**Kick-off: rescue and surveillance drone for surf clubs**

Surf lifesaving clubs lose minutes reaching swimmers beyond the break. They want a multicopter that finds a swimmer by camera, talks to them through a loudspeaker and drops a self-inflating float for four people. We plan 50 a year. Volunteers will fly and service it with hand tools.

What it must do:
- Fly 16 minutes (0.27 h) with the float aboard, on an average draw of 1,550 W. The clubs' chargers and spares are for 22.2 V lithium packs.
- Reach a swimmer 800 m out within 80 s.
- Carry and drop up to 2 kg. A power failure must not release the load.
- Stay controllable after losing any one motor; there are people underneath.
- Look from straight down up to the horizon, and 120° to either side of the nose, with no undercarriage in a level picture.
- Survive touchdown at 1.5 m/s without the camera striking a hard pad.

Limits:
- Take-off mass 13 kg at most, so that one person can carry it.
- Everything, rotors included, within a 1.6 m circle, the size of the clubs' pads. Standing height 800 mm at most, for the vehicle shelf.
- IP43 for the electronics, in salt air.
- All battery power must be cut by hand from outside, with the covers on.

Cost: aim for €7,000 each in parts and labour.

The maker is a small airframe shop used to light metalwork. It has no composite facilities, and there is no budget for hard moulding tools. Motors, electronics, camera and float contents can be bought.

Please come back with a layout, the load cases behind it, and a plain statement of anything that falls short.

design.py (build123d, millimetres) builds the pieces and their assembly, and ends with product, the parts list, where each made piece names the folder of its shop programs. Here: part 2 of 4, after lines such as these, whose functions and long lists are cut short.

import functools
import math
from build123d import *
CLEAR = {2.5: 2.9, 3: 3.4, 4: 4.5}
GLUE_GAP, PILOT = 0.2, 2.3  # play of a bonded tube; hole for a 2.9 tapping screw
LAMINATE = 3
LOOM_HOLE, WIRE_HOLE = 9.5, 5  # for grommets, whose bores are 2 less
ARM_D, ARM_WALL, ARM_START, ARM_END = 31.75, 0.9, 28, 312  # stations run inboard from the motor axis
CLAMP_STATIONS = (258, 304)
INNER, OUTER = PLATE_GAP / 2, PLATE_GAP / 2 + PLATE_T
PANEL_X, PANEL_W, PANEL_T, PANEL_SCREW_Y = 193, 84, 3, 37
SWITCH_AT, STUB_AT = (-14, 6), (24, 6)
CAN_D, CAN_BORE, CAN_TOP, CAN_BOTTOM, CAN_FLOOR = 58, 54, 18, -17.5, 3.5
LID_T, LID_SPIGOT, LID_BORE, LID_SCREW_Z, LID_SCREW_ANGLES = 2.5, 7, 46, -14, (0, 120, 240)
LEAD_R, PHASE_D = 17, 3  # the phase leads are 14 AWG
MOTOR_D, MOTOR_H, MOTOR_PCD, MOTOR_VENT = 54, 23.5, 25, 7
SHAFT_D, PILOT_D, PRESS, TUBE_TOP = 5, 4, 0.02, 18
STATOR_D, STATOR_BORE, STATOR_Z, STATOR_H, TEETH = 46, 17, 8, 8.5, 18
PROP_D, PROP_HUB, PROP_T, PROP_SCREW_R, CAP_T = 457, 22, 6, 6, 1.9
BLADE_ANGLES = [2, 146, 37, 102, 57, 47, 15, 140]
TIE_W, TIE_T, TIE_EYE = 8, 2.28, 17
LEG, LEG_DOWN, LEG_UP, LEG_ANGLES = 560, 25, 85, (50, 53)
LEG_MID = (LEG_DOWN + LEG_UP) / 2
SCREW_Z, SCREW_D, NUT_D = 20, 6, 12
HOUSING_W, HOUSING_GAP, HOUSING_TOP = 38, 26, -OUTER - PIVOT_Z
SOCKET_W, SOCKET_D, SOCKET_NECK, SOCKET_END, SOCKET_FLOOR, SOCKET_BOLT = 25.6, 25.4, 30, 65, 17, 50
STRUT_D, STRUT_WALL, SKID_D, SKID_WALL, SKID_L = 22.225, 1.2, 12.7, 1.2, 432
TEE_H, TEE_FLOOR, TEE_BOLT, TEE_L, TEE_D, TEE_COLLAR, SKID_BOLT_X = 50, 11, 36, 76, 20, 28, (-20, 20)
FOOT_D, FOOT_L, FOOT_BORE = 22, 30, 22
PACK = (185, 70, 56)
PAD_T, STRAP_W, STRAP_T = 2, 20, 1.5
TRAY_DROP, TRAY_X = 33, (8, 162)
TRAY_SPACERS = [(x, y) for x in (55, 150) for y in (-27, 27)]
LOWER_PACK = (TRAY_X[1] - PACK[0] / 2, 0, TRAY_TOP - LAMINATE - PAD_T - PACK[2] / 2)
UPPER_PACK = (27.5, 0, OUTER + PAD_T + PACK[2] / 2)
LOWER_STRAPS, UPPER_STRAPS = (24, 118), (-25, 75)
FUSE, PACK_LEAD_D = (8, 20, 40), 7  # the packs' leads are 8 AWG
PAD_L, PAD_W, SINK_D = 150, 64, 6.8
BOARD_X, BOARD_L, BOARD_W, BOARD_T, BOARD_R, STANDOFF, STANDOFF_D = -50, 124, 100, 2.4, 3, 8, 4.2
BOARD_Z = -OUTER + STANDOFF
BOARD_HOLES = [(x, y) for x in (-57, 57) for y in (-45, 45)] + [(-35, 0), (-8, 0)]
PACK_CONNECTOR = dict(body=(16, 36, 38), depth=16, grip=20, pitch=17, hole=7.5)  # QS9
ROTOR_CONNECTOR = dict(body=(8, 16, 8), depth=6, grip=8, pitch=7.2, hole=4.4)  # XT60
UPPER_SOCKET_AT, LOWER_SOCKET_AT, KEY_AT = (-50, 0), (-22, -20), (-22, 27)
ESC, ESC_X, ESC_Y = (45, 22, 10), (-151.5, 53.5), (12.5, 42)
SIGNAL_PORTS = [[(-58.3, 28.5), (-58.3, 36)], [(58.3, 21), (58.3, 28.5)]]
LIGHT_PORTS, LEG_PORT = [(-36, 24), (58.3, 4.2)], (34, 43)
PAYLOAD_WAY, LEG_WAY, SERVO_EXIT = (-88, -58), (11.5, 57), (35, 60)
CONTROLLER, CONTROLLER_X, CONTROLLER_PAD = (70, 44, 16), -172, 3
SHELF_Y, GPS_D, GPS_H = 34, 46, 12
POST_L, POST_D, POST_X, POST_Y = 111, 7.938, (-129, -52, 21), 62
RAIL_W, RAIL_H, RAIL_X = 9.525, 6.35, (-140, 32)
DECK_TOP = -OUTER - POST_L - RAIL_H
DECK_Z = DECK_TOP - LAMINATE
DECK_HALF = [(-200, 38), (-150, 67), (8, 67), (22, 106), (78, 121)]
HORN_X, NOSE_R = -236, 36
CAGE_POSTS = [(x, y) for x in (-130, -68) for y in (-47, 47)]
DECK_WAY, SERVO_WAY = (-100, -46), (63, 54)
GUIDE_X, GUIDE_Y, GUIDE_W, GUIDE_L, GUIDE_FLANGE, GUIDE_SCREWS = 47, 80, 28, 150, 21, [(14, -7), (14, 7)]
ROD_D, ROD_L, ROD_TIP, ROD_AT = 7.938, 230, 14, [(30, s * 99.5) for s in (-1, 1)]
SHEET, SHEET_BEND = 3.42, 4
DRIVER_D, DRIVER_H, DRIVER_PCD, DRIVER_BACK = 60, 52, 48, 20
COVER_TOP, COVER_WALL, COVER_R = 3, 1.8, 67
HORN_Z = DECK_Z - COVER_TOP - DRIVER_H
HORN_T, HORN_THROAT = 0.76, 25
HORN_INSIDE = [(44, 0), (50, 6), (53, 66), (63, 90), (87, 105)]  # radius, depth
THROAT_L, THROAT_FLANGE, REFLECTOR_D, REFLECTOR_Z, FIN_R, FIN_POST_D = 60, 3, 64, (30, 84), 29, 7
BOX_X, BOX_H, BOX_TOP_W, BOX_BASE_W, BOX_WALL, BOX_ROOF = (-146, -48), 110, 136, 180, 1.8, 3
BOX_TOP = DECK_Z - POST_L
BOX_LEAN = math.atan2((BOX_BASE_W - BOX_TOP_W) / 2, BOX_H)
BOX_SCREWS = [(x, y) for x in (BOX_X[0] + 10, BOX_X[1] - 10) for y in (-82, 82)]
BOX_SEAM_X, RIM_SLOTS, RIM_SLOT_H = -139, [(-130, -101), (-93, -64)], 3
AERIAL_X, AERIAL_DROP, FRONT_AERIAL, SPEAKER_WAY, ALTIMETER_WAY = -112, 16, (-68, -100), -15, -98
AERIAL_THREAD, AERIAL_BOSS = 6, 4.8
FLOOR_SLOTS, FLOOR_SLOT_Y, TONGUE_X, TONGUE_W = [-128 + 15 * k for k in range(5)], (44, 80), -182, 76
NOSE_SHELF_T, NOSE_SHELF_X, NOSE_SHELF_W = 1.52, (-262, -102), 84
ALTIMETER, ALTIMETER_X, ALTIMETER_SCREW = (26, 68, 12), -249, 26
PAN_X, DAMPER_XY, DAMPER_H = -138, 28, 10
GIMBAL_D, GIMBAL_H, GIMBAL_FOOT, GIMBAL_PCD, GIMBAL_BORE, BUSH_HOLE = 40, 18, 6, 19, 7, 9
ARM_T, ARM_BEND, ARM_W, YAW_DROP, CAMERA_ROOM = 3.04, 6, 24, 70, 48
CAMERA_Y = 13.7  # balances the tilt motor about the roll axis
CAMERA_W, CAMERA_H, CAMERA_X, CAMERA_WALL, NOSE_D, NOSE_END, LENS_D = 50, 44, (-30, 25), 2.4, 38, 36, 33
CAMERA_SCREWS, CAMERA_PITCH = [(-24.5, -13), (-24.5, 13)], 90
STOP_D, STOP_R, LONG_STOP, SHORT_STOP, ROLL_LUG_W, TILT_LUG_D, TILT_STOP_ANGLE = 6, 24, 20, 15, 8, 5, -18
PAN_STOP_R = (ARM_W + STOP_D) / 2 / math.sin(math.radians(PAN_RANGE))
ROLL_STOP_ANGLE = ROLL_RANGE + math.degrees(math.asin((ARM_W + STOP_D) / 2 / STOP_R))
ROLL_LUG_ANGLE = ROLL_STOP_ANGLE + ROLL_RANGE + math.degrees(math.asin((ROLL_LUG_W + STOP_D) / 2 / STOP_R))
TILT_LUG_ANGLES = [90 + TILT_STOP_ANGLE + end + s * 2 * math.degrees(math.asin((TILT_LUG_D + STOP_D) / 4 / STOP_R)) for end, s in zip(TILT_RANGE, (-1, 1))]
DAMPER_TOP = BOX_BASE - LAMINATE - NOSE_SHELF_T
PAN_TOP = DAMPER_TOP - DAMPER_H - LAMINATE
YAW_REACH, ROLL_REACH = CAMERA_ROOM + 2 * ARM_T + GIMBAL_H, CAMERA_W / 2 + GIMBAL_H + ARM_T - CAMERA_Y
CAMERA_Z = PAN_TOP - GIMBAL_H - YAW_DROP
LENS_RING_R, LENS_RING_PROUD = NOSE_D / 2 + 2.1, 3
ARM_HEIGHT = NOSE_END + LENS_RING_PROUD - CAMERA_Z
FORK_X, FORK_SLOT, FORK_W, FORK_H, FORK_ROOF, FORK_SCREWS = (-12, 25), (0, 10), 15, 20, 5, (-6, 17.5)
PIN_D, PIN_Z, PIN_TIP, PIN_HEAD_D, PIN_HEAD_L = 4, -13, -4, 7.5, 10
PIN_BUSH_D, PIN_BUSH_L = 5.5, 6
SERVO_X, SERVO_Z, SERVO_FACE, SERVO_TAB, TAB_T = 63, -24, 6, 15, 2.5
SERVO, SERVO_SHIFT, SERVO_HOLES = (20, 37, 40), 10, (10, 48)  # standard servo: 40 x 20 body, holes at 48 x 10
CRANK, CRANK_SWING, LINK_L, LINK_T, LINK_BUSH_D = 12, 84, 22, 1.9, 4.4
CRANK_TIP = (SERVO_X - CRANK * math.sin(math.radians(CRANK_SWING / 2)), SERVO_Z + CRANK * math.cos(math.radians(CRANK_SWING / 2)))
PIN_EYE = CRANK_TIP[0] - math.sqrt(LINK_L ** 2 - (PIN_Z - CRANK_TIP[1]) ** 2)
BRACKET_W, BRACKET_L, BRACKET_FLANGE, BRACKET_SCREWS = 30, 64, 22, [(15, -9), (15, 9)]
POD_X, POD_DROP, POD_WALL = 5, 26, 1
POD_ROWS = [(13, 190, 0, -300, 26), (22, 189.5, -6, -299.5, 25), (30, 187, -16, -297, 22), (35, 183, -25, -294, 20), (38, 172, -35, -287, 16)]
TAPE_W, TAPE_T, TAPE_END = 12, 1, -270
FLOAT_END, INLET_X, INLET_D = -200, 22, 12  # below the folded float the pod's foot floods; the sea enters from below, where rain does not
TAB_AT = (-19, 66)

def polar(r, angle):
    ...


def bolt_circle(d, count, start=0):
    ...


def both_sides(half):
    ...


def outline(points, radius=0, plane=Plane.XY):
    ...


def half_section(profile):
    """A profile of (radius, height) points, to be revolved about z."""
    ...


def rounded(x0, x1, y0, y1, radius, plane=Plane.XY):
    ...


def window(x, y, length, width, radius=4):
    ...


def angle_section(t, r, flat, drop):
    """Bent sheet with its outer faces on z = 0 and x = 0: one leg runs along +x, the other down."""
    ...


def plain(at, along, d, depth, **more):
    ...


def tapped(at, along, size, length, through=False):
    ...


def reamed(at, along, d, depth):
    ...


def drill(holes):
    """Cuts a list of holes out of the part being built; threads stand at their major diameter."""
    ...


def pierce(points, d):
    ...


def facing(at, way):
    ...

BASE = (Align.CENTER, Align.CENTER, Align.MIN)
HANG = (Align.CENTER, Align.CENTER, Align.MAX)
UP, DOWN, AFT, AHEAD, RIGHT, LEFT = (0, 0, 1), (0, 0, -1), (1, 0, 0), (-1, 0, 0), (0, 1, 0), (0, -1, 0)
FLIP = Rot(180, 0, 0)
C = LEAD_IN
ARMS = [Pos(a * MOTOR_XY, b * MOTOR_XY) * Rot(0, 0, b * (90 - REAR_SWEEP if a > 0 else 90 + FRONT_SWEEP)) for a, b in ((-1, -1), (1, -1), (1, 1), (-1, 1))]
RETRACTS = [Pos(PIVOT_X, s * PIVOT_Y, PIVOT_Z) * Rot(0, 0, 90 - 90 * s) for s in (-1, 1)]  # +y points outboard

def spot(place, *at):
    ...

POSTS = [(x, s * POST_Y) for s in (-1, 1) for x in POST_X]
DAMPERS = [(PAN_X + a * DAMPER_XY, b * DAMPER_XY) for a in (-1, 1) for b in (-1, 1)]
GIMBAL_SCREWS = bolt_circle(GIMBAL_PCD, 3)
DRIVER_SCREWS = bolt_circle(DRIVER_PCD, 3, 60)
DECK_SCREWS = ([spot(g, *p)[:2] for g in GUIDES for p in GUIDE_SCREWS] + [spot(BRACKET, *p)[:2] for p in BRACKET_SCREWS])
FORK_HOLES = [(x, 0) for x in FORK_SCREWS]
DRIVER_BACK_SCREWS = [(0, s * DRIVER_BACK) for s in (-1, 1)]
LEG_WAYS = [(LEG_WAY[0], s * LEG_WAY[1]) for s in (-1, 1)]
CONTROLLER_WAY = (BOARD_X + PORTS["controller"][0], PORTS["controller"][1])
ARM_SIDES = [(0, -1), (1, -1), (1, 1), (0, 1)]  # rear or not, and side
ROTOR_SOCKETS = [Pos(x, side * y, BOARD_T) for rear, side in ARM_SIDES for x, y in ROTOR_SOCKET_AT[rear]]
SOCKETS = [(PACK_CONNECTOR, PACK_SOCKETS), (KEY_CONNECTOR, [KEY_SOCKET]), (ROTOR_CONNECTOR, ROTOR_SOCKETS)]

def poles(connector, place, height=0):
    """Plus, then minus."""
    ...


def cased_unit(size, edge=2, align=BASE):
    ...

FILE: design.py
def make_battery_strap(plate):
    """Round the pack, its pad and the plate; the pack's middle is the origin, the plate lies above."""
    with BuildPart() as strap:
        low, high = -PACK[2] / 2, PACK[2] / 2 + PAD_T + plate
        half = PACK[1] / 2
        extrude(rounded(-half - STRAP_T, half + STRAP_T, low - STRAP_T, high + STRAP_T, 2, Plane.YZ), STRAP_W / 2, both=True)
        extrude(rounded(-half, half, low, high, 0.1, Plane.YZ), STRAP_W / 2, both=True, mode=Mode.SUBTRACT)
    return strap.part


def make_battery_pad():
    return cased_unit((PAD_L, PAD_W, PAD_T), 4)


def make_controller_pad():
    return cased_unit((CONTROLLER[0] - 6, CONTROLLER[1] - 6, CONTROLLER_PAD), 4)


def make_battery_tray():
    with BuildPart() as tray:
        extrude(rounded(*TRAY_X, -PACK[1] / 2, PACK[1] / 2, 4), LAMINATE)
        for s in (-1, 1):
            extrude(window(sum(TRAY_X) / 2, s * 25, 36, 8, 3), LAMINATE, mode=Mode.SUBTRACT)
        pierce(TRAY_SPACERS, CLEAR[3])
        with Locations(*TRAY_SPACERS):
            Cone(SINK_D / 2, 0, SINK_D / 2, align=BASE, mode=Mode.SUBTRACT)
    return tray.part


def make_receiver_shelf():
    with BuildPart() as shelf:
        with BuildSketch() as plan:
            Circle(GPS_D / 2)
            SlotCenterToCenter(2 * SHELF_Y, 12, rotation=90)
            fillet(plan.vertices().filter_by(lambda v: 1 < abs(v.Y) < GPS_D / 2), 4)
        extrude(amount=LAMINATE)
        pierce([(0, s * SHELF_Y) for s in (-1, 1)], CLEAR[3])
    return shelf.part


def make_power_board():
    with BuildPart() as board:
        extrude(window(0, 0, BOARD_L, BOARD_W, BOARD_R), BOARD_T)
        pierce(BOARD_HOLES, 3.2)
        for connector, places in SOCKETS:
            pierce([pin[:2] for place in places for pin in poles(connector, place)], connector["hole"])
    return board.part


def make_socket(body, depth, **_):
    """Its key stands in the corner toward +x and +y."""
    with BuildPart() as socket:
        add(cased_unit(body, 1))
        with Locations((0, 0, body[2])):
            Box(body[0] - 2, body[1] - 2, depth, align=HANG, mode=Mode.SUBTRACT)
        with Locations((body[0] / 2 - 2, body[1] / 2 - 2, 0)):
            Box(2, 2, body[2], align=BASE)
    return socket.part


def make_plug(body, depth, grip, **_):
    """It is drawn where it sits in its socket."""
    with BuildPart() as plug:
        with Locations((0, 0, body[2])):
            Box(body[0] - 2 + PRESS, body[1] - 2 + PRESS, depth, align=HANG)
            with Locations((body[0] / 2 - 2, body[1] / 2 - 2, 0)):
                Box(2.1, 2.1, depth, align=HANG, mode=Mode.SUBTRACT)
            add(cased_unit((*body[:2], grip), 1))
    return plug.part


def make_gps():
    with BuildPart() as gps:
        Cylinder(GPS_D / 2, GPS_H, align=BASE)
        fillet(gps.edges().sort_by(Axis.Z)[-1], 4)
    return gps.part


def make_aerial(stem, whip, bend=0):
    """On a bulkhead thread that points to -z. stem, whip: (diameter, length); the whip is bent toward +x at the knuckle."""
    with BuildPart() as aerial:
        Cylinder(AERIAL_THREAD / 2, 8, align=HANG)
        Cylinder(stem[0] / 2, stem[1], align=BASE)
        with Locations(Pos(0, 0, stem[1] - whip[0] / 2) * Rot(0, bend, 0)):
            Cylinder(whip[0] / 2, whip[1], align=BASE)
        fillet(aerial.edges().filter_by(GeomType.CIRCLE).sort_by(Axis.Z)[-1], whip[0] / 3)
    return aerial.part


def make_push_switch():
    with BuildPart() as switch:
        Box(10, 10, 12, align=HANG)
        Cylinder(AERIAL_THREAD / 2, 7, align=BASE)
        Cylinder(2, 11, align=BASE)
    return switch.part


# ---------------------------------------------------------------- payload deck and loudspeaker
RAIL_HOLES = [plain((x, 0, RAIL_H / 2), DOWN, CLEAR[4], RAIL_H, through=True) for x in POST_X]


def make_payload_rail():
    with BuildPart() as rail:
        with Locations((sum(RAIL_X) / 2, 0, 0)):
            Box(RAIL_X[1] - RAIL_X[0], RAIL_W, RAIL_H)
        drill(RAIL_HOLES)
    return rail.part


def make_payload_deck():
    with BuildPart() as deck:
        extrude(outline(both_sides([(HORN_X, NOSE_R)] + DECK_HALF)[1:-1] + [(HORN_X, NOSE_R), (HORN_X, -NOSE_R)], 0), LAMINATE, dir=UP)
        with Locations((HORN_X, 0, 0)):
            Cylinder(NOSE_R, LAMINATE, align=BASE)
        fillet(deck.edges().filter_by(Axis.Z).filter_by(lambda e: e.center().X > HORN_X + 10), 4)
        for way in ((-36, 0, 32, 70), (-100, 8, 44, 66), (-172, 0, 50, 44)):
            extrude(window(*way), LAMINATE, mode=Mode.SUBTRACT)
        for s in (-1, 1):
            extrude(outline([(54, s * 72), (71, s * 72), (71, s * 110), (58, s * 104)], 3), LAMINATE, dir=UP, mode=Mode.SUBTRACT)
        pierce(DECK_SCREWS + FORK_HOLES, CLEAR[3])
        pierce(POSTS + CAGE_POSTS + ROD_AT + [(HORN_X + x, y) for x, y in DRIVER_BACK_SCREWS], CLEAR[4])
        pierce([DECK_WAY], LOOM_HOLE)
        pierce([SERVO_WAY], WIRE_HOLE)
    return deck.part


GUIDE_HOLES = [tapped((x, y, 0), DOWN, 3, SHEET, True) for x, y in GUIDE_SCREWS]


def make_pod_guide():
    """Hangs behind the pod, and keeps it from swinging aft in fast flight. Its PTFE coat lets the pod slide off in a head wind."""
    with BuildPart() as guide:
        extrude(angle_section(SHEET, SHEET_BEND, GUIDE_FLANGE, GUIDE_L), GUIDE_W / 2, both=True)
        fillet(guide.edges().filter_by(Axis.X).group_by(Axis.Z)[0], 3)
        extrude(rounded(-7, 7, 7 - GUIDE_L, -22, 3, Plane.YZ), SHEET, mode=Mode.SUBTRACT)
        drill(GUIDE_HOLES)
    return guide.part


def make_driver_cover():
    with BuildPart() as cover:
        depth = COVER_TOP + DRIVER_H
        revolve(half_section([(0, 0), (NOSE_R, 0), (COVER_R, 6 - depth), (COVER_R, -depth - 2), (COVER_R - COVER_WALL, -depth - 2), (COVER_R - COVER_WALL, 5.5 - depth),
                              (NOSE_R - 1, -COVER_TOP), (0, -COVER_TOP)]), Axis.Z)
        pierce(DRIVER_BACK_SCREWS, CLEAR[4])
    return cover.part


DRIVER_HOLES = [tapped((x, y, 0), UP, 4, 8) for x, y in DRIVER_SCREWS] + [tapped((x, y, DRIVER_H), DOWN, 4, 8) for x, y in DRIVER_BACK_SCREWS]


def make_horn_driver():
    with BuildPart() as driver:
        Cylinder(DRIVER_D / 2, DRIVER_H, align=BASE)
        drill(DRIVER_HOLES + [plain((0, 0, 0), UP, HORN_THROAT, 12)])
    return driver.part


def horn_line():
    """The inside of the bell, from its throat to its mouth: radius along x, depth along z."""
    (r0, _), (r1, z1), (r2, z2), (r3, z3), (r4, z4) = HORN_INSIDE
    with BuildLine(Plane.XZ) as line:
        FilletPolyline((HORN_THROAT / 2, 0), (r1 - 0.3, 0), (r2, z2), radius=z1)
        Spline((r2, z2), (r3, z3), (r4, z4), tangents=[(r2 - r1, z2), (1, 0.35)])
    return Wire(line.edges())


HORN_HOLES = [plain((x, y, -HORN_T), UP, CLEAR[4], HORN_T, through=True) for x, y in DRIVER_SCREWS]


def make_horn_bell():
    inside = horn_line()
    outside = inside.offset_2d(HORN_T, side=Side.LEFT, closed=False)
    if outside.bounding_box().min.Z > -0.5:
        outside = inside.offset_2d(HORN_T, side=Side.RIGHT, closed=False)
    ends = [sorted((w @ 0, w @ 1), key=lambda p: p.X) for w in (inside, outside)]
    wall = Face(Wire([*inside.edges(), *outside.edges(), *(Edge.make_line(a, b) for a, b in zip(*ends))]))
    with BuildPart() as bell:
        revolve(wall, Axis.Z)
        drill(HORN_HOLES)
    return bell.part


FIN_POSTS = bolt_circle(2 * FIN_R - FIN_POST_D, 3)


def make_horn_throat():
    """First leg of the folded horn; its three fins carry the reflector."""
    with BuildPart() as throat:
        r = HORN_THROAT / 2
        revolve(half_section([(r, 0), (DRIVER_D / 2 + 1, 0), (DRIVER_D / 2 + 1, THROAT_FLANGE), (r + 2.4, THROAT_FLANGE), (r + 7.4, THROAT_L), (r + 5, THROAT_L)]), Axis.Z)
        for angle in (0, 120, 240):
            fin = [(r + 1.2, 1), (FIN_POSTS[0][0], 1), (FIN_POSTS[0][0], THROAT_L), (r + 6.2, THROAT_L)]
            extrude(outline(fin, plane=Plane.XZ.rotated((0, 0, angle))), 1.2, both=True)
        with Locations(*FIN_POSTS):
            Cylinder(FIN_POST_D / 2, THROAT_L, align=BASE)
        drill([plain((x, y, THROAT_L), DOWN, PILOT, 9) for x, y in FIN_POSTS])
        pierce(DRIVER_SCREWS, CLEAR[4])
    return throat.part


def make_horn_reflector():
    """Turns the sound back along the throat; it is screwed to the fins through three ribs."""
    with BuildPart() as cup:
        (mouth, crown), r = REFLECTOR_Z, REFLECTOR_D / 2
        bore = FIN_R + 0.3
        revolve(half_section([(bore, mouth), (r, mouth), (r, crown - 1.5), (r - 1.5, crown), (0, crown), (0, crown - 3), (bore - 12, crown - 3), (bore, crown - 15)]), Axis.Z)
        with BuildSketch(Plane.XY.offset(THROAT_L)) as ribs:
            Circle(r - 1)
            Circle(bore, mode=Mode.SUBTRACT)
            with PolarLocations(FIN_POSTS[0][0] + 4, len(FIN_POSTS)):
                SlotCenterToCenter(8, 11)
            Circle(r - 1, mode=Mode.INTERSECT)
            fillet(ribs.vertices().filter_by(lambda v: abs(math.hypot(v.X, v.Y) - bore) < 0.01), 2)
        extrude(amount=crown - 2 - THROAT_L)
        drill([h for x, y in FIN_POSTS for h in (plain((x, y, THROAT_L), UP, CLEAR[3], 3), plain((x, y, THROAT_L + 3), UP, 6.4, crown))])
    return cup.part


# ---------------------------------------------------------------- equipment box and gimbal
SIDE_AERIALS = [Pos(AERIAL_X, s * (BOX_TOP_W / 2 + AERIAL_DROP * math.tan(BOX_LEAN)), -AERIAL_DROP) * Rot(s * (math.degrees(BOX_LEAN) - 90), 0, 0) for s in (-1, 1)]


def make_equipment_box():
    """Holds amplifier, gimbal controller, video link and telemetry radio; it is shut above and drains below. Its roof is the origin's plane."""
    with BuildPart() as box:
        for wall, top, mode in ((0, 0, Mode.ADD), (BOX_WALL, BOX_ROOF, Mode.SUBTRACT)):
            halves = [(BOX_TOP_W / 2 + z * math.tan(BOX_LEAN) - wall / math.cos(BOX_LEAN), z) for z in (top, BOX_H)]
            loft([rounded(BOX_X[0] + wall, BOX_X[1] - wall, -w, w, 5 - wall, Plane.XY.offset(-z)) for w, z in halves], ruled=True, mode=mode)
        for x, y in BOX_SCREWS:
            s, wall_y = math.copysign(1, y), lambda z: BOX_BASE_W / 2 - z * math.tan(BOX_LEAN) - 1
            boss = [(s * (abs(y) - 5), -BOX_H), (s * wall_y(0), -BOX_H), (s * wall_y(26), 26 - BOX_H), (s * (abs(y) - 5), 14 - BOX_H)]
            extrude(outline(boss, plane=Plane.YZ.offset(x)), 4.8, both=True)
        drill([plain((x, y, -BOX_H), UP, PILOT, 9) for x, y in BOX_SCREWS] + [plain((x, y, 0), DOWN, CLEAR[4], BOX_ROOF) for x, y in CAGE_POSTS])
        pierce([DECK_WAY], LOOM_HOLE)
        for seat in SIDE_AERIALS:
            with Locations(seat * FLIP * Pos(0, 0, 1)):
                Cone(12, 8, AERIAL_BOSS - 1, align=BASE)
            with Locations(seat):
                Cylinder(AERIAL_THREAD / 2 + 0.2, AERIAL_BOSS, align=HANG, mode=Mode.SUBTRACT)
            with Locations(Pos(BOX_SEAM_X - AERIAL_X, 0, 0) * seat):
                Box(1.2, 2 * BOX_H, 1, mode=Mode.SUBTRACT)  # seam
        for x0, x1 in RIM_SLOTS:
            extrude(rounded(x0, x1, -BOX_H - RIM_SLOT_H, RIM_SLOT_H - BOX_H, 1.5, Plane.XZ), BOX_BASE_W, both=True, mode=Mode.SUBTRACT)
        drill([plain((BOX_X[0], *FRONT_AERIAL), AFT, AERIAL_THREAD + 0.4, BOX_WALL)] + [plain((BOX_X[0], 0, z), AFT, WIRE_HOLE, BOX_WALL) for z in (SPEAKER_WAY, ALTIMETER_WAY)])
    return box.part


def make_box_floor():
    with BuildPart() as floor:
        half = [(TONGUE_X, TONGUE_W / 2), (BOX_X[0] - 1, TONGUE_W / 2), (BOX_X[0] - 1, BOX_BASE_W / 2 + 1), (BOX_X[1] + 1, BOX_BASE_W / 2 + 1)]
        extrude(outline(both_sides(half), 5), LAMINATE, dir=UP)
        for x in FLOOR_SLOTS:
            for s in (-1, 1):
                extrude(window(x, s * sum(FLOOR_SLOT_Y) / 2, 7, FLOOR_SLOT_Y[1] - FLOOR_SLOT_Y[0], 3), LAMINATE, mode=Mode.SUBTRACT)
        pierce(BOX_SCREWS + DAMPERS, CLEAR[3])
        pierce([(PAN_X, 0)], BUSH_HOLE)
    return floor.part


ALTIMETER_SCREWS = [(ALTIMETER_X, s * ALTIMETER_SCREW) for s in (-1, 1)]


def make_nose_shelf():
    with BuildPart() as shelf:
        extrude(rounded(*NOSE_SHELF_X, -NOSE_SHELF_W / 2, NOSE_SHELF_W / 2, 8), NOSE_SHELF_T)
        pierce(DAMPERS + ALTIMETER_SCREWS, CLEAR[3])
        pierce([(ALTIMETER_X, 0)], WIRE_HOLE)
        pierce([(PAN_X, 0)], BUSH_HOLE)
    return shelf.part


ALTIMETER_HOLES = [tapped((0, s * ALTIMETER_SCREW, 0), DOWN, 3, 5.5) for s in (-1, 1)]


def make_altimeter():
    with BuildPart() as unit:
        add(cased_unit(ALTIMETER, 4, HANG))
        drill(ALTIMETER_HOLES + [plain((0, y, -ALTIMETER[2]), UP, 14, 1) for y in (-10, 10)])
    return unit.part


DAMPER_HOLES = [tapped((0, 0, 0), UP, 3, 3.5, True), tapped((0, 0, DAMPER_H), DOWN, 3, 3.5, True)]


def make_damper():
    """A hollow silicone ball with a threaded insert at each pole."""
    with BuildPart() as damper:
        with BuildSketch(Plane.XZ):
            with Locations((2, DAMPER_H / 2)):
                Circle(DAMPER_H / 2)
                Circle(DAMPER_H / 2 - 1, mode=Mode.SUBTRACT)
            split(bisect_by=Plane.YZ.offset(2))
            with Locations((0, 1.75), (0, DAMPER_H - 1.75)):
                Rectangle(3, 3.5, align=(Align.MIN, Align.CENTER))
        revolve(axis=Axis.Z)
        drill(DAMPER_HOLES)
    return damper.part


STOP_HOLES = [tapped((0, 0, 0), UP, 3, 7)]


def make_stop_post(length):
    with BuildPart() as post:
        Cylinder(STOP_D / 2, length, align=BASE)
        drill(STOP_HOLES)
    return post.part


def make_damper_plate():
    with BuildPart() as plate:
        with BuildSketch() as plan:
            Circle(GIMBAL_D / 2 + 7)
            for angle in (45, 135):
                SlotCenterToCenter(2 * math.hypot(DAMPER_XY, DAMPER_XY), 16, rotation=angle)
            with Locations((-PAN_STOP_R / 2, 0)):
                SlotCenterToCenter(PAN_STOP_R, 12)
            fillet(plan.vertices().filter_by(lambda v: math.hypot(v.X, v.Y) < GIMBAL_D / 2 + 8), 2.5)
        extrude(amount=LAMINATE)
        pierce([(x - PAN_X, y) for x, y in DAMPERS] + [(-PAN_STOP_R, 0)], CLEAR[3])
        pierce(GIMBAL_SCREWS, CLEAR[2.5])
        pierce([(0, 0)], GIMBAL_BORE)
    return plate.part


GIMBAL_STATOR_HOLES = [tapped((x, y, 0), UP, 2.5, 4) for x, y in GIMBAL_SCREWS]
GIMBAL_ROTOR_HOLES = [tapped((x, y, GIMBAL_H), DOWN, 2.5, 4) for x, y in GIMBAL_SCREWS]


def make_gimbal_stator():
    with BuildPart() as stator:
        Cylinder(GIMBAL_D / 2, GIMBAL_FOOT, align=BASE)
        Cylinder(6, GIMBAL_H - 3, align=BASE)
        pierce([(0, 0)], GIMBAL_BORE)
        drill(GIMBAL_STATOR_HOLES)
    return stator.part


def make_gimbal_rotor():
    with BuildPart() as rotor:
        revolve(half_section([(6.02, GIMBAL_FOOT + 0.4), (GIMBAL_D / 2, GIMBAL_FOOT + 0.4), (GIMBAL_D / 2, GIMBAL_H - 1), (GIMBAL_D / 2 - 1, GIMBAL_H),
                              (GIMBAL_BORE / 2, GIMBAL_H), (GIMBAL_BORE / 2, GIMBAL_H - 2.98), (6.02, GIMBAL_H - 2.98)]), Axis.Z)
        drill(GIMBAL_ROTOR_HOLES)
    return rotor.part


def stop_seat(drop, angle):
    """On the inside of an arm's hanging leg, at an angle from the leg's middle line."""
    up, aside = polar(STOP_R, angle)
    return ARM_T, aside, up - drop


YAW_STOP, ROLL_STOP = stop_seat(YAW_DROP, 90 - ROLL_STOP_ANGLE), stop_seat(CAMERA_ROOM + ARM_T, TILT_STOP_ANGLE)


def gimbal_arm(reach, drop, stop, lug=None):
    """A cranked arm: one motor's rotor on the outside of its flat leg, the next one's stator and stop inside its hanging leg."""
    with BuildPart() as arm:
        extrude(angle_section(ARM_T, ARM_BEND, reach, drop), ARM_W / 2, both=True)
        drill([plain(stop, AHEAD, CLEAR[3], ARM_T)])
        if lug:
            with BuildSketch(Plane((reach, 0, -ARM_T)).rotated((0, 0, 180 - lug))):
                with Locations(((STOP_R + STOP_D / 2) / 2, 0)):
                    RectangleRounded(STOP_R + STOP_D / 2, ROLL_LUG_W, 1.5)
            extrude(amount=ARM_T)
        for plane in (Plane((reach, 0, -ARM_T)), Plane((0, 0, -drop), x_dir=DOWN, z_dir=AFT)):
            with BuildSketch(plane):
                Circle(GIMBAL_D / 2)
            extrude(amount=ARM_T)
            with BuildSketch(plane):
                Circle(BUSH_HOLE / 2)
                with Locations(*GIMBAL_SCREWS):
                    Circle(CLEAR[2.5] / 2)
            extrude(amount=ARM_T, mode=Mode.SUBTRACT)
    return arm.part


def make_yaw_arm():
    return gimbal_arm(YAW_REACH, YAW_DROP, YAW_STOP)


def make_roll_arm():
    return gimbal_arm(ROLL_REACH, CAMERA_ROOM + ARM_T, ROLL_STOP, ROLL_LUG_ANGLE)


def camera_half(side):
    """Half of the camera's case, split along the optical axis, which is +x; side -1 is the one on the tilt motor."""
    with BuildPart() as case:
        extrude(rounded(*CAMERA_X, -CAMERA_H / 2, CAMERA_H / 2, 9, Plane.XZ), CAMERA_W / 2, both=True)
        chamfer(case.edges().group_by(Axis.Y)[0] + case.edges().group_by(Axis.Y)[-1], 1.5)
        with BuildSketch(Plane.YZ.offset(CAMERA_X[1])):
            Circle(NOSE_D / 2)
        extrude(amount=NOSE_END - CAMERA_X[1])
        room = rounded(CAMERA_X[0] + 11, CAMERA_X[1] - CAMERA_WALL, CAMERA_WALL - CAMERA_H / 2, CAMERA_H / 2 - CAMERA_WALL, 6.5, Plane.XZ)
        extrude(room, CAMERA_W / 2 - CAMERA_WALL, both=True, mode=Mode.SUBTRACT)
        drill([plain((NOSE_END, 0, 0), AHEAD, LENS_D, NOSE_END)])
        split(bisect_by=Plane.XZ, keep=Keep.TOP if side < 0 else Keep.BOTTOM)
        if side < 0:
            with BuildSketch(Plane.XZ.offset(CAMERA_W / 2 - CAMERA_WALL)):
                with Locations(*[polar(STOP_R, angle) for angle in TILT_LUG_ANGLES]):
                    Circle(TILT_LUG_D / 2)
            extrude(amount=CAMERA_WALL + GIMBAL_H - SHORT_STOP + 3)
            drill([plain((x, -CAMERA_W / 2, z), RIGHT, d, CAMERA_WALL) for (x, z), d in [((0, 0), GIMBAL_BORE)] + [(p, CLEAR[2.5]) for p in GIMBAL_SCREWS]])
            drill([plain((x, 0, z), LEFT, PILOT, 9) for x, z in CAMERA_SCREWS])
        else:
            drill([h for x, z in CAMERA_SCREWS for h in (plain((x, 0, z), RIGHT, CLEAR[3], 3), plain((x, 3, z), RIGHT, 6.4, CAMERA_W))])
    return case.part


def make_camera_motor_half():
    return camera_half(-1)


def make_camera_cover_half():
    return camera_half(1)


HOOD_R = NOSE_D / 2 + GLUE_GAP
HOOD_PROFILE = [(HOOD_R + C, -9), (LENS_RING_R, -9), (LENS_RING_R, 1.5), (LENS_RING_R - 1.5, LENS_RING_PROUD), (LENS_D / 2 - 1, LENS_RING_PROUD), (LENS_D / 2 - 1, 0), (HOOD_R, 0), (HOOD_R, C - 9)]


def make_lens_ring():
    with BuildPart() as ring:
        revolve(half_section(HOOD_PROFILE), Axis.Z)
    return ring.part


def make_camera_module():
    with BuildPart() as module:
        inset = CAMERA_WALL + 0.3
        extrude(rounded(CAMERA_X[0] + 11, CAMERA_X[1] - inset, inset - CAMERA_H / 2, CAMERA_H / 2 - inset, 6.5, Plane.XZ), 19, both=True)
        with BuildSketch(Plane.YZ):
            Circle(LENS_D / 2 - 0.3)
        extrude(amount=NOSE_END)
    return module.part


# ---------------------------------------------------------------- release and pod
FORK_TAPS = [tapped((x, 0, 0), DOWN, 3, 6.5) for x in FORK_SCREWS] + [reamed((FORK_X[1], 0, PIN_Z), AHEAD, PIN_BUSH_D, FORK_X[1] - FORK_X[0])]


def make_release_fork():
    with BuildPart() as fork:
        with BuildSketch(Plane.XZ) as side:
            with Locations((FORK_X[0], 0)):
                Rectangle(FORK_X[1] - FORK_X[0], FORK_H, align=(Align.MIN, Align.MAX))
            with Locations((sum(FORK_SLOT) / 2, -FORK_ROOF - FORK_H)):
                RectangleRounded(FORK_SLOT[1] - FORK_SLOT[0], 2 * FORK_H, 3.3, mode=Mode.SUBTRACT)
            fillet(side.vertices().group_by(Axis.Y)[0], 2)
        extrude(amount=FORK_W / 2, both=True)
        drill(FORK_TAPS)
    return fork.part


PIN_L, PIN_R = PIN_EYE - PIN_TIP, (PIN_D - 0.08) / 2
PIN_PROFILE = [(0, -PIN_L), (PIN_R - 0.3, -PIN_L), (PIN_R, 0.8 - PIN_L), (PIN_R, -PIN_HEAD_L / 2), (PIN_HEAD_D / 2, -PIN_HEAD_L / 2),
               (PIN_HEAD_D / 2, PIN_HEAD_L / 2 - C), (PIN_HEAD_D / 2 - C, PIN_HEAD_L / 2), (0, PIN_HEAD_L / 2)]
PIN_FLAT = 2.2
PIN_HOLES = [tapped((0, -PIN_FLAT, 0), RIGHT, 3, PIN_HEAD_D, True)]


def make_release_pin():
    with BuildPart() as pin:
        revolve(half_section(PIN_PROFILE), Axis.Z)
        with Locations((0, -PIN_FLAT, 0)):
            Box(PIN_HEAD_D, 4, PIN_HEAD_L + 2, align=(Align.CENTER, Align.MAX, Align.CENTER), mode=Mode.SUBTRACT)
        drill(PIN_HOLES)
    return pin.part


def make_release_link():
    with BuildPart() as link:
        with BuildSketch():
            with Locations((LINK_L / 2, 0)):
                SlotCenterToCenter(LINK_L, 9)
        extrude(amount=LINK_T)
        pierce([(0, 0), (LINK_L, 0)], LINK_BUSH_D + 0.3)
    return link.part


LINK_PLAY = 0.2
BUSH_L = LINK_T + LINK_PLAY
BUSH_PROFILE = [(1.55, 0), (LINK_BUSH_D / 2 - 0.1, 0), (LINK_BUSH_D / 2, 0.1), (LINK_BUSH_D / 2, BUSH_L), (1.55, BUSH_L)]


def make_link_bush():
    """Clamped by its screw, it leaves the link free to swing."""
    with BuildPart() as bush:
        revolve(half_section(BUSH_PROFILE), Axis.Z)
    return bush.part


SERVO_MIDDLE = SERVO_Z - SERVO_SHIFT
SERVO_SCREWS = [(a * SERVO_HOLES[0] / 2, SERVO_MIDDLE + b * SERVO_HOLES[1] / 2) for a in (-1, 1) for b in (-1, 1)]
BRACKET_HOLES = [tapped((x, y, 0), DOWN, 3, SHEET, True) for x, y in BRACKET_SCREWS] + [tapped((0, y, z), AFT, 3, SHEET, True) for y, z in SERVO_SCREWS]


def make_servo_bracket():
    with BuildPart() as bracket:
        extrude(angle_section(SHEET, SHEET_BEND, BRACKET_FLANGE, BRACKET_L), BRACKET_W / 2, both=True)
        fillet(bracket.edges().filter_by(Axis.X).group_by(Axis.Z)[0], 3)
        w, h = SERVO[0] / 2 + 0.3, SERVO[2] / 2 + 0.3
        extrude(rounded(-w, w, SERVO_MIDDLE - h, SERVO_MIDDLE + h, 1, Plane.YZ), SHEET, mode=Mode.SUBTRACT)
        drill(BRACKET_HOLES)
    return bracket.part


def make_servo():
    with BuildPart() as servo:
        w, h = SERVO[0] / 2, SERVO[2] / 2
        extrude(rounded(-w, w, SERVO_MIDDLE - h, SERVO_MIDDLE + h, 1.5, Plane.XZ.offset(-SERVO_FACE)), -SERVO[1])
        extrude(rounded(1 - w, w - 1, SERVO_MIDDLE - h - 7, SERVO_MIDDLE + h + 7, 1.5, Plane.XZ.offset(-SERVO_TAB)), -TAB_T)
        drill([plain((x, SERVO_TAB, z), RIGHT, CLEAR[4], TAB_T) for x, z in SERVO_SCREWS] + [plain((0, SERVO_FACE, SERVO_Z), RIGHT, 6.04, 6)])
    return servo.part


CRANK_HOLES = [tapped((0, -PIN_FLAT, CRANK), RIGHT, 3, 5, True)]


def make_servo_crank():
    """The servo's output shaft with its splined 12 mm horn; the shaft lies along +y."""
    with BuildPart() as crank:
        with BuildSketch(Plane.XZ.offset(PIN_FLAT)):
            Circle(6)
            with Locations((0, CRANK / 2)):
                SlotCenterToCenter(CRANK, 8, rotation=90)
        extrude(amount=-5)
        drill(CRANK_HOLES)
        with BuildSketch(Plane.XZ):
            Circle(3)
        extrude(amount=-SERVO_FACE - 6)
    return crank.part


def pod_row(k, inset=0.0):
    x, width, top, bottom, corner = POD_ROWS[k]
    sink = inset * (k / (len(POD_ROWS) - 1)) ** 2
    side = math.sqrt(inset ** 2 - sink ** 2)
    return rounded(side - width / 2, width / 2 - side, bottom + side, top - side, corner - side, Plane.YZ.offset(x - sink))


@functools.cache
def pod_body(inset=0.0, past=0.0):
    """Half of the packed pod, on the +x side of its seam; the top of the seam is the origin."""
    with BuildPart() as half:
        loft([pod_row(k, inset) for k in range(len(POD_ROWS))])
        extrude(pod_row(0, inset), POD_ROWS[0][0] + past, dir=AHEAD)
    return half.part


_, POD_W, _, POD_FOOT, POD_R = POD_ROWS[0]
# An inlet in each corner of the foot: whichever way the pod lies, the lower two let the sea in and the upper two the air out
POD_HOLES = ([plain((INLET_X, s * (POD_W / 2 - POD_R + out), POD_FOOT + POD_R - out), (0, -s * math.sqrt(0.5), math.sqrt(0.5)), INLET_D, 6, through=True)
              for s in (-1, 1) for out in [(POD_R + 1) * math.sqrt(0.5)]] + [plain((-TAB_AT[0], -TAB_AT[1], POD_FOOT - 1), UP, 4, 5, through=True)])


def make_pod_cover():
    with BuildPart() as cover:
        add(pod_body())
        add(pod_body(POD_WALL, 0.3), mode=Mode.SUBTRACT)
        drill(POD_HOLES)
    return cover.part


def seam_band(off, x0, x1):
    """The pod's outline at its seam, grown by off."""
    return rounded(-POD_W / 2 - off, POD_W / 2 + off, POD_FOOT - off, off, POD_R + off, Plane.YZ.offset(x0)), x1 - x0


def make_hook_tape():
    """Sewn to the rear half, up one flank, over the top and down the other."""
    with BuildPart() as tape:
        extrude(*seam_band(TAPE_T, 0.5, TAPE_W))
        extrude(*seam_band(0, 0.5, TAPE_W), mode=Mode.SUBTRACT)
        split(bisect_by=Plane.XY.offset(TAPE_END))
    return tape.part


def make_pod_flap():
    """Loop tape, sewn to the front half; it laps the hook tape, and the swelling float peels it off."""
    with BuildPart() as flap:
        extrude(*seam_band(2 * TAPE_T, -TAPE_W, TAPE_W))
        extrude(*seam_band(0, -TAPE_W, 0), mode=Mode.SUBTRACT)
        extrude(*seam_band(TAPE_T, 0, TAPE_W), mode=Mode.SUBTRACT)
        split(bisect_by=Plane.XY.offset(TAPE_END))
    return flap.part


FOLD_X = POD_ROWS[-1][0] - POD_WALL
GEAR, GEAR_Z = {"Sea anchor": ((24, 32, 110), -50, 8), "Shark deterrent": ((20, 44, 50), 40, 6), "Whistle": ((8, 16, 55), -14, 3)}, FLOAT_END + 8
EYE_AT, LANYARD_D = (31, 6, FLOAT_END - 10), 2
INFLATOR_AT, INFLATOR_W, BOBBIN_Y, VALVE_Z, VALVE_D, NECK_Z = (0, 72, -245), 26, 32, 13, 8, 42
TONGUE_FACE, TONGUE_T, VALVE_Y = INFLATOR_W / 2 + 2, 6, INFLATOR_AT[1] - VALVE_Z


def make_float():
    """The bladder as folded. It fills the pod's head; a tongue of it runs down to the inflator, and the gear is tied to its webbing eye."""
    with BuildPart() as bladder:
        add(pod_body(POD_WALL, 0.3))
        split(bisect_by=Plane.YZ)
        mirror(about=Plane.YZ)
        split(bisect_by=Plane.XY.offset(FLOAT_END))
        extrude(rounded(VALVE_Y - 14, VALVE_Y + 14, INFLATOR_AT[2] - 14, FLOAT_END + 8, 7, Plane.YZ.offset(TONGUE_FACE)), TONGUE_T)
        x, y, z = EYE_AT
        with BuildSketch(Plane.XZ.offset(-y)):
            with Locations((x, (z + FLOAT_END) / 2)):
                SlotCenterToCenter(FLOAT_END - z, 10, rotation=90)
            with Locations((x, z)):
                Circle(2.5, mode=Mode.SUBTRACT)
        extrude(amount=1.5, both=True)
        for (depth, width, height), y, _ in GEAR.values():
            with Locations((FOLD_X - depth, y, GEAR_Z)):
                Box(40, width, height, align=(Align.MIN, Align.CENTER, Align.MIN), mode=Mode.SUBTRACT)
            drill([plain((x, y, FLOAT_END), UP, LANYARD_D + 1, GEAR_Z - FLOAT_END)])
    return bladder.part


def make_inflator():
    """The float's valve passes through it along x. The soluble bobbin stands beside the cartridge, and the lever fires it by hand."""
    with BuildPart() as inflator:
        half = INFLATOR_W / 2
        extrude(rounded(-half, half, -15, BOBBIN_Y + 15, 6), 2 * VALVE_Z)
        with Locations((0, BOBBIN_Y, 0)):
            Cylinder(12, 95, align=BASE)
        Cylinder(12, NECK_Z, align=BASE)
        with Locations((half, BOBBIN_Y - 2, INFLATOR_AT[1] - TAB_AT[1])):
            Box(2 * (-TAB_AT[0] - half) + 4, 24, 8)
        drill([plain((0, 0, NECK_Z), DOWN, 12.7, 10), plain((0, 0, NECK_Z), DOWN, 2, NECK_Z - VALVE_Z), plain((-half, 0, VALVE_Z), AFT, VALVE_D + 0.1, INFLATOR_W)])  # 1/2-20 UNF
    return inflator.part


def make_float_valve():
    """Its flange is welded into the float's tongue, and its stem takes the inflator."""
    with BuildPart() as valve:
        Cylinder(12, TONGUE_FACE - INFLATOR_W / 2, align=HANG)
        Cylinder(VALVE_D / 2, INFLATOR_W + 6, align=BASE)
        drill([plain((0, 0, -3), UP, 3, INFLATOR_W / 2 + 5), plain((0, -VALVE_D, INFLATOR_W / 2), RIGHT, 2, 2 * VALVE_D)])
    return valve.part


def make_cartridge():
    with BuildPart() as cartridge:
        revolve(half_section([(0, -9), (6.35, -9), (6.35, 3), (12.5, 18), (12.5, 112), (0, 112)]), Axis.Z)
        fillet(cartridge.edges().filter_by(GeomType.CIRCLE).sort_by(Axis.Z)[-1], 12)
    return cartridge.part

def make_pod_loop():
    """Webbing sewn to the flap; the release pin passes through it along x."""
    with BuildPart() as loop:
        eye = POD_DROP + PIN_Z - 2 * TAPE_T
        with BuildSketch(Plane.YZ):
            with Locations((0, eye - 2)):
                Circle(PIN_D / 2 + 3.5)
            Rectangle(PIN_D + 7, eye - 2, align=(Align.CENTER, Align.MIN))
            Rectangle(44, 1.5, align=(Align.CENTER, Align.MIN))
            with Locations((0, (eye + PIN_R + 1.5) / 2)):
                SlotOverall(eye + PIN_R - 1.5, PIN_D + 4, rotation=90, mode=Mode.SUBTRACT)
        extrude(amount=4, both=True)
    return loop.part


def make_pod_tab():
    """Hangs on a cord from the inflator's lever; a swimmer's pull fires the cartridge."""
    with BuildPart() as tab:
        revolve(half_section([(0, 0), (5, 0), (5, -4), (7, -8), (7, -17), (4, -20), (0, -20)]), Axis.Z)
    return tab.part


# ---------------------------------------------------------------- standard parts
def make_screw(size, length, head, height, key, dome=True):
    with BuildPart() as screw:
        Cylinder(size / 2, length, align=HANG)
        Cylinder(head / 2, height, align=BASE)
        fillet(screw.edges().filter_by(GeomType.CIRCLE).sort_by(Axis.Z)[-1], height * (0.8 if dome else 0.1))
        if key:
            with BuildSketch(Plane.XY.offset(height)):
                RegularPolygon(key / 2, 6, major_radius=False)
            extrude(amount=-0.6 * height, mode=Mode.SUBTRACT)
    return screw.part


@functools.cache
def button(size, length):
    return make_screw(size, length, *{2.5: (4.7, 1.4, 1.5), 3: (5.7, 1.65, 2), 4: (7.6, 2.2, 2.5)}[size])


@functools.cache
def cap_screw(length):
    return make_screw(3, length, 5.5, 3, 2.5, False)


def make_sunk_screw():
    with BuildPart() as screw:
        revolve(half_section([(0, 0), (3.36, 0), (1.5, -1.86), (1.5, -8), (0, -8)]), Axis.Z)
        with BuildSketch():
            RegularPolygon(1, 6, major_radius=False)
        extrude(amount=-1.1, mode=Mode.SUBTRACT)
    return screw.part


def make_grub_screw(length):
    with BuildPart() as screw:
        revolve(half_section([(0, 0), (1.5, 0), (1.5, 0.36 - length), (1.15, -length), (0, -length)]), Axis.Z)
        with BuildSketch():
            RegularPolygon(0.75, 6, major_radius=False)
        extrude(amount=-2.3, mode=Mode.SUBTRACT)
    return screw.part


def make_nut(size, flats, height, collar=0):
    with BuildPart() as nut:
        with BuildSketch():
            RegularPolygon(flats / 2, 6, major_radius=False)
        extrude(amount=height)
        if collar:
            Cylinder(flats / 2 - 0.2, height + collar, align=BASE)
        pierce([(0, 0)], size)
    return nut.part


def make_ring(bore, d, height):
    with BuildPart() as ring:
        Cylinder(d / 2, height, align=BASE)
        if bore:
            pierce([(0, 0)], bore)
    return ring.part


def make_cable_bush(hole, flange, length=3):
    with BuildPart() as bush:
        Cylinder(hole / 2 + 0.15, length, align=HANG)
        Cylinder(flange / 2, 1, align=BASE)
        pierce([(0, 0)], hole - 2)
    return bush.part


def make_clip(groove, d, t):
    """Open toward -x."""
    with BuildPart() as clip:
        with BuildSketch():
            Circle(d / 2)
            Circle(groove / 2, mode=Mode.SUBTRACT)
            Rectangle(d, 0.85 * groove, align=(Align.MAX, Align.CENTER), mode=Mode.SUBTRACT)
        extrude(amount=t)
    return clip.part


# ---------------------------------------------------------------- where the pieces sit
FLY = Pos(0, 0, ARM_HEIGHT)


def on_level(points, z, turn=Rot(0, 0, 0)):
    return [Pos(x, y, z) * turn for x, y in points]


def within(places, inner):
    return [p * q for p in places for q in inner]


MOTORS = within(ARMS, [Pos(0, 0, CAN_TOP), Pos(0, 0, CAN_BOTTOM - LID_T) * FLIP])  # upper, lower on each arm
PROPELLERS = [Pos(spot(m, 0, 0, MOTOR_H + PROP_T / 2)) * Rot(0, 0, a) for m, a in zip(MOTORS, BLADE_ANGLES)]
ROTORS = [p * (FLIP if k % 2 else Rot(0, 0, 0)) * Pos(0, 0, -MOTOR_H - PROP_T / 2) for k, p in enumerate(PROPELLERS)]
CLAMPS = within(ARMS, [Pos(-s, 0, 0) for s in CLAMP_STATIONS])
LIGHTS = within(ARMS, [facing((0, s * CAN_D / 2, 0), (0, s, 0)) for s in (-1, 1)])
LID_SCREWS = within(ARMS, [facing((*polar(CAN_D / 2, a), LID_SCREW_Z), (*polar(1, a), 0)) for a in LID_SCREW_ANGLES])
LEGS = [r * Rot(a, 0, 0) for r, a in zip(RETRACTS, LEG_ANGLES)]
TEES = within(LEGS, [Pos(0, 0, -LEG)])
FEET = within(TEES, [facing((s * (SKID_L / 2 - FOOT_BORE), 0, 0), (s, 0, 0)) for s in (-1, 1)])
LEG_BOLTS, TEE_BOLTS = (within(LEGS, [Pos(0, 0, z) * Rot(0, 90, 0)]) for z in (-SOCKET_BOLT, TEE_BOLT - LEG))
SKID_BOLTS = within(TEES, [Pos(x, 0, 0) * Rot(-90, 0, 0) for x in SKID_BOLT_X])
SCREW_LINES = within(RETRACTS, [Pos(0, 0, SCREW_Z) * Rot(-90, 0, 0)])
PIVOTS = within(RETRACTS, [Pos(HOUSING_W / 2 + TIE_T, 0, 0) * Rot(0, 90, 0)])


def nut_inboard(angle):
    return SCREW_Z * math.tan(math.radians(angle - LEG_MID))


NUTS = [r * Pos(0, -nut_inboard(a), SCREW_Z) * Rot(0, 90, 0) for r, a in zip(RETRACTS, LEG_ANGLES)]
ESCS = [Pos(ESC_X[rear], side * y, -INNER) for rear, side in ARM_SIDES for y in ESC_Y]
BOARD, BOARD_TOP = Pos(BOARD_X, 0, BOARD_Z), BOARD_Z + BOARD_T
PACK_LEAD_Z = (LOWER_PACK[2] - 8, UPPER_PACK[2] + 15)
FUSES = [Pos(x - (PACK[0] + FUSE[0]) / 2, y + PACK_CONNECTOR["pitch"] / 2, z) for (x, _, z), (_, y) in ((LOWER_PACK, LOWER_SOCKET_AT), (UPPER_PACK, UPPER_SOCKET_AT))]
PACKS = [Pos(LOWER_PACK), Pos(UPPER_PACK) * FLIP]
STRAPS = [Pos(x, 0, LOWER_PACK[2]) for x in LOWER_STRAPS] + [Pos(x, 0, UPPER_PACK[2]) * FLIP for x in UPPER_STRAPS]
SHELF_Z = OUTER + TRAY_DROP
STUB = Plane((PANEL_X, *STUB_AT), x_dir=RIGHT, z_dir=AFT).location
SWITCH = facing((PANEL_X - PANEL_T, *SWITCH_AT), AFT)
VIDEO_AERIAL, TELEMETRY_AERIAL = within([Pos(0, 0, BOX_TOP)], SIDE_AERIALS)
NOSE_AERIAL = Plane((BOX_X[0], FRONT_AERIAL[0], BOX_TOP + FRONT_AERIAL[1]), x_dir=DOWN, z_dir=AHEAD).location
AERIAL_NUTS = [a * Pos(0, 0, -t) * FLIP for a, t in ((STUB, PANEL_T), (VIDEO_AERIAL, AERIAL_BOSS), (NOSE_AERIAL, BOX_WALL), (TELEMETRY_AERIAL, AERIAL_BOSS))]
LOOM_BUSHES = [Pos(*PAYLOAD_WAY, -INNER), Pos(*CONTROLLER_WAY, OUTER), Pos(*DECK_WAY, DECK_TOP), Pos(*DECK_WAY, BOX_TOP)]
WIRE_BUSHES = (on_level(LEG_WAYS + [SERVO_EXIT], -INNER) + [Pos(*SERVO_WAY, DECK_TOP)] + [facing((BOX_X[0], 0, BOX_TOP + z), AHEAD) for z in (SPEAKER_WAY, ALTIMETER_WAY)])
HORN = Pos(HORN_X, 0, HORN_Z - HORN_T) * FLIP
PAN_MOTOR = Pos(PAN_X, 0, PAN_TOP) * FLIP
YAW_ARM = Pos(PAN_X + YAW_REACH, 0, PAN_TOP - GIMBAL_H) * Rot(0, 0, 180)
ROLL_MOTOR = Plane((PAN_X + YAW_REACH - ARM_T, 0, CAMERA_Z), x_dir=DOWN, z_dir=AHEAD).location
ROLL_ARM = Plane((PAN_X + CAMERA_ROOM + ARM_T, -ROLL_REACH, CAMERA_Z), x_dir=RIGHT, z_dir=AFT).location
TILT_MOTOR = Plane((PAN_X, ARM_T - ROLL_REACH, CAMERA_Z), x_dir=AHEAD, z_dir=RIGHT).location
CAMERA = Pos(PAN_X, CAMERA_Y, CAMERA_Z) * Rot(0, 180 - CAMERA_PITCH, 0)
GIMBAL_STATORS = [PAN_MOTOR, ROLL_MOTOR, TILT_MOTOR]
GIMBAL_ROTORS = [PAN_MOTOR * Rot(0, 0, 180), ROLL_MOTOR * Rot(0, 0, -90), CAMERA * Plane((0, -CAMERA_W / 2 - GIMBAL_H, 0), x_dir=AFT, z_dir=RIGHT).location]
STATOR_SCREWS = [m * Pos(x, y, -t) * FLIP for m, t in zip(GIMBAL_STATORS, (LAMINATE, ARM_T, ARM_T)) for x, y in GIMBAL_SCREWS]
ROTOR_SCREWS = [m * Pos(x, y, GIMBAL_H + t) for m, t in zip(GIMBAL_ROTORS, (ARM_T, ARM_T, CAMERA_WALL)) for x, y in GIMBAL_SCREWS]
GIMBAL_BUSHES = [Pos(PAN_X, 0, DAMPER_TOP) * FLIP] + [place for k in (0, 1) for place in (GIMBAL_ROTORS[k] * Pos(0, 0, GIMBAL_H + ARM_T), GIMBAL_STATORS[k + 1] * Pos(0, 0, -ARM_T) * FLIP)]
# Pan, roll, tilt: the stop post's foot and the sheet that it is screwed to
STOPS = [(Pos(PAN_X - PAN_STOP_R, 0, PAN_TOP) * FLIP, LAMINATE), (YAW_ARM * facing(YAW_STOP, AFT), ARM_T), (ROLL_ARM * facing(ROLL_STOP, AFT), ARM_T)]
DECK = Pos(0, 0, DECK_Z)
PIN_BUSHES = [DECK * facing((x, 0, PIN_Z), AFT) for x in (FORK_SLOT[0] - PIN_BUSH_L, FORK_SLOT[1], FORK_X[1] - PIN_BUSH_L)]
LINK_EYES = [DECK * facing((x, -PIN_FLAT, z), LEFT) for x, z in ((PIN_EYE, PIN_Z), CRANK_TIP)]
LINK = DECK * Plane((PIN_EYE, -PIN_FLAT - LINK_PLAY / 2, PIN_Z), x_dir=(CRANK_TIP[0] - PIN_EYE, 0, CRANK_TIP[1] - PIN_Z), z_dir=LEFT).location
POD = Pos(POD_X, 0, DECK_Z - POD_DROP)
INFLATOR = POD * Plane(INFLATOR_AT, x_dir=AHEAD, z_dir=LEFT).location
FLOAT_VALVE = POD * Plane((INFLATOR_W / 2, VALVE_Y, INFLATOR_AT[2]), x_dir=UP, z_dir=AHEAD).location
TAB_Z = POD_FOOT - 1


# ---------------------------------------------------------------- helpers for the harness and the order of assembly
def point(place, *at):
    return [round(v, 3) for v in spot(FLY * place, *at)]


def way(place, *along):
    return [round(v, 6) for v in Vector(spot(place, *(along or UP))) - place.position]


def lead(d, colour, *corners, aside=0, turn=0):
    """A cable along straight runs, bent at each corner to a little over three diameters. A corner may name its body first."""
    bodies = [c[0] if isinstance(c[0], str) else "frame" for c in corners]
    at = [Vector(*c[-3:]) + FLY.position for c in corners]
    runs = [(b - a).normalized() for a, b in zip(at, at[1:])]
    shift = (runs[0].cross(runs[1]) if runs[1:] else Plane(at[0], z_dir=runs[0]).x_dir).normalized().rotate(Axis((0, 0, 0), runs[0]), turn) * aside
    through = [(bodies[0], at[0] + shift, runs[0])]
    for body, corner, a, b in zip(bodies[1:], at[1:], runs, runs[1:]):
        back = max((3.05 * d + abs(aside)) * math.tan(math.radians(a.get_angle(b)) / 2), 0.5 * d)
        through.append((body, corner - a * back + shift, a))
        shift = shift.rotate(Axis((0, 0, 0), a.cross(b)), a.get_angle(b))
        through.append((body, corner + b * back + shift, b))
    through.append((bodies[-1], at[-1] + shift, runs[-1]))
    return {"d": d, "finish": f"{colour} rubber", "through": [[b, [round(v, 2) for v in p], [round(v, 4) for v in t]] for b, p, t in through]}


def pair(d, *corners):
    """Supply and return side by side."""
    return [lead(d, colour, *corners, aside=s * d / 2) for colour, s in (("dark grey", 1), ("black", -1))]


def core(count, k, d, colour, *corners):
    """One of several leads that are sleeved together."""
    return lead(d, colour, *corners, aside=d / 2 / math.sin(math.pi / count), turn=360 * k / count)


def port(at, z=BOARD_TOP, side=1):
    return BOARD_X + at[0], side * at[1], z


def plug_top(connector, place):
    return poles(connector, BOARD * place, connector["body"][2] + connector["grip"])


def arm_leads(index):
    """Supply, signal and phase leads of an arm's two speed controllers, and the leads of its two lights."""
    arm, (rear, side), leads = ARMS[index], ARM_SIDES[index], []
    out, x, low, high = (1 if rear else -1), ESC_X[rear], ESC[2] / 2 - INNER, 12.5
    near, far, mouth = x - out * ESC[0] / 2, x + out * ESC[0] / 2, -ARM_END - (8 if rear else 10)
    lanes = [(-out * side * 5.6, -4.2), (out * side * 5.6, 2.5)]  # in the arm, either side of the can's pin
    for k, (lane, height) in enumerate(lanes):
        y = side * ESC_Y[k]
        for colour, s, pin in zip(("red", "black"), (1, -1), plug_top(ROTOR_CONNECTOR, ROTOR_SOCKETS[2 * index + k])):
            land = y + s * ROTOR_CONNECTOR["pitch"] / 2
            leads.append(lead(PHASE_D, colour, pin, (*pin[:2], high), (near - out * 9.5, pin[1], high), (near - out * 9.5, land, low), (near, land, low)))
        signal, land = SIGNAL_PORTS[rear][k], (near + out * 8, side * (ESC_Y[k] + (9 if k == 0 else -9.5)))
        leads += pair(1.1, port(signal, side=side), port(signal, -5, side), *[(near - out * 3, side * signal[1], -5)] * (k == 0), (*land, -5), (*land, ESC[2] - INNER))
        bends = [[[(far - 22, y, low)], [(far - 10, y, low), (far - 15, side * 12, height)]], [[(far + 32, y, low)], [(far + 22, y, low)]]][rear][k]
        way_up = (far, y, low), *bends, spot(arm, mouth, lane, height), spot(arm, -22, lane, height), spot(arm, LEAD_R, 0, height), spot(MOTORS[2 * index + 1 - k], LEAD_R, 0, STATOR_Z - 2)
        leads += [core(3, n, PHASE_D, "black", *way_up) for n in range(3)]
    lane, lamp = lanes[0][0], math.copysign(CAN_D / 2 - 9, lanes[0][0])
    over = [port(LIGHT_PORTS[1], 7, side), (near + 12, side * LIGHT_PORTS[1][1], 7), (far + 22, side * 30, 7)] if rear else [port(LIGHT_PORTS[0], 17, side), (far, side * 8, 17), (far - 32, side * 4, 11)]
    return leads + [*pair(1.2, port(LIGHT_PORTS[rear], side=side), *over, spot(arm, mouth, lane, 7.5), spot(arm, -20, lane, 7.5), spot(arm, -1.5, lamp / 2, 1.5), spot(arm, -1.5, lamp, 1.5)),
                    *pair(1.2, *[spot(arm, a, b * lamp, -1) for a, b in ((1.5, 1), (1.5, 0.7), (18, 0.4), (18, -0.4), (0, -0.7), (0, -1))])]
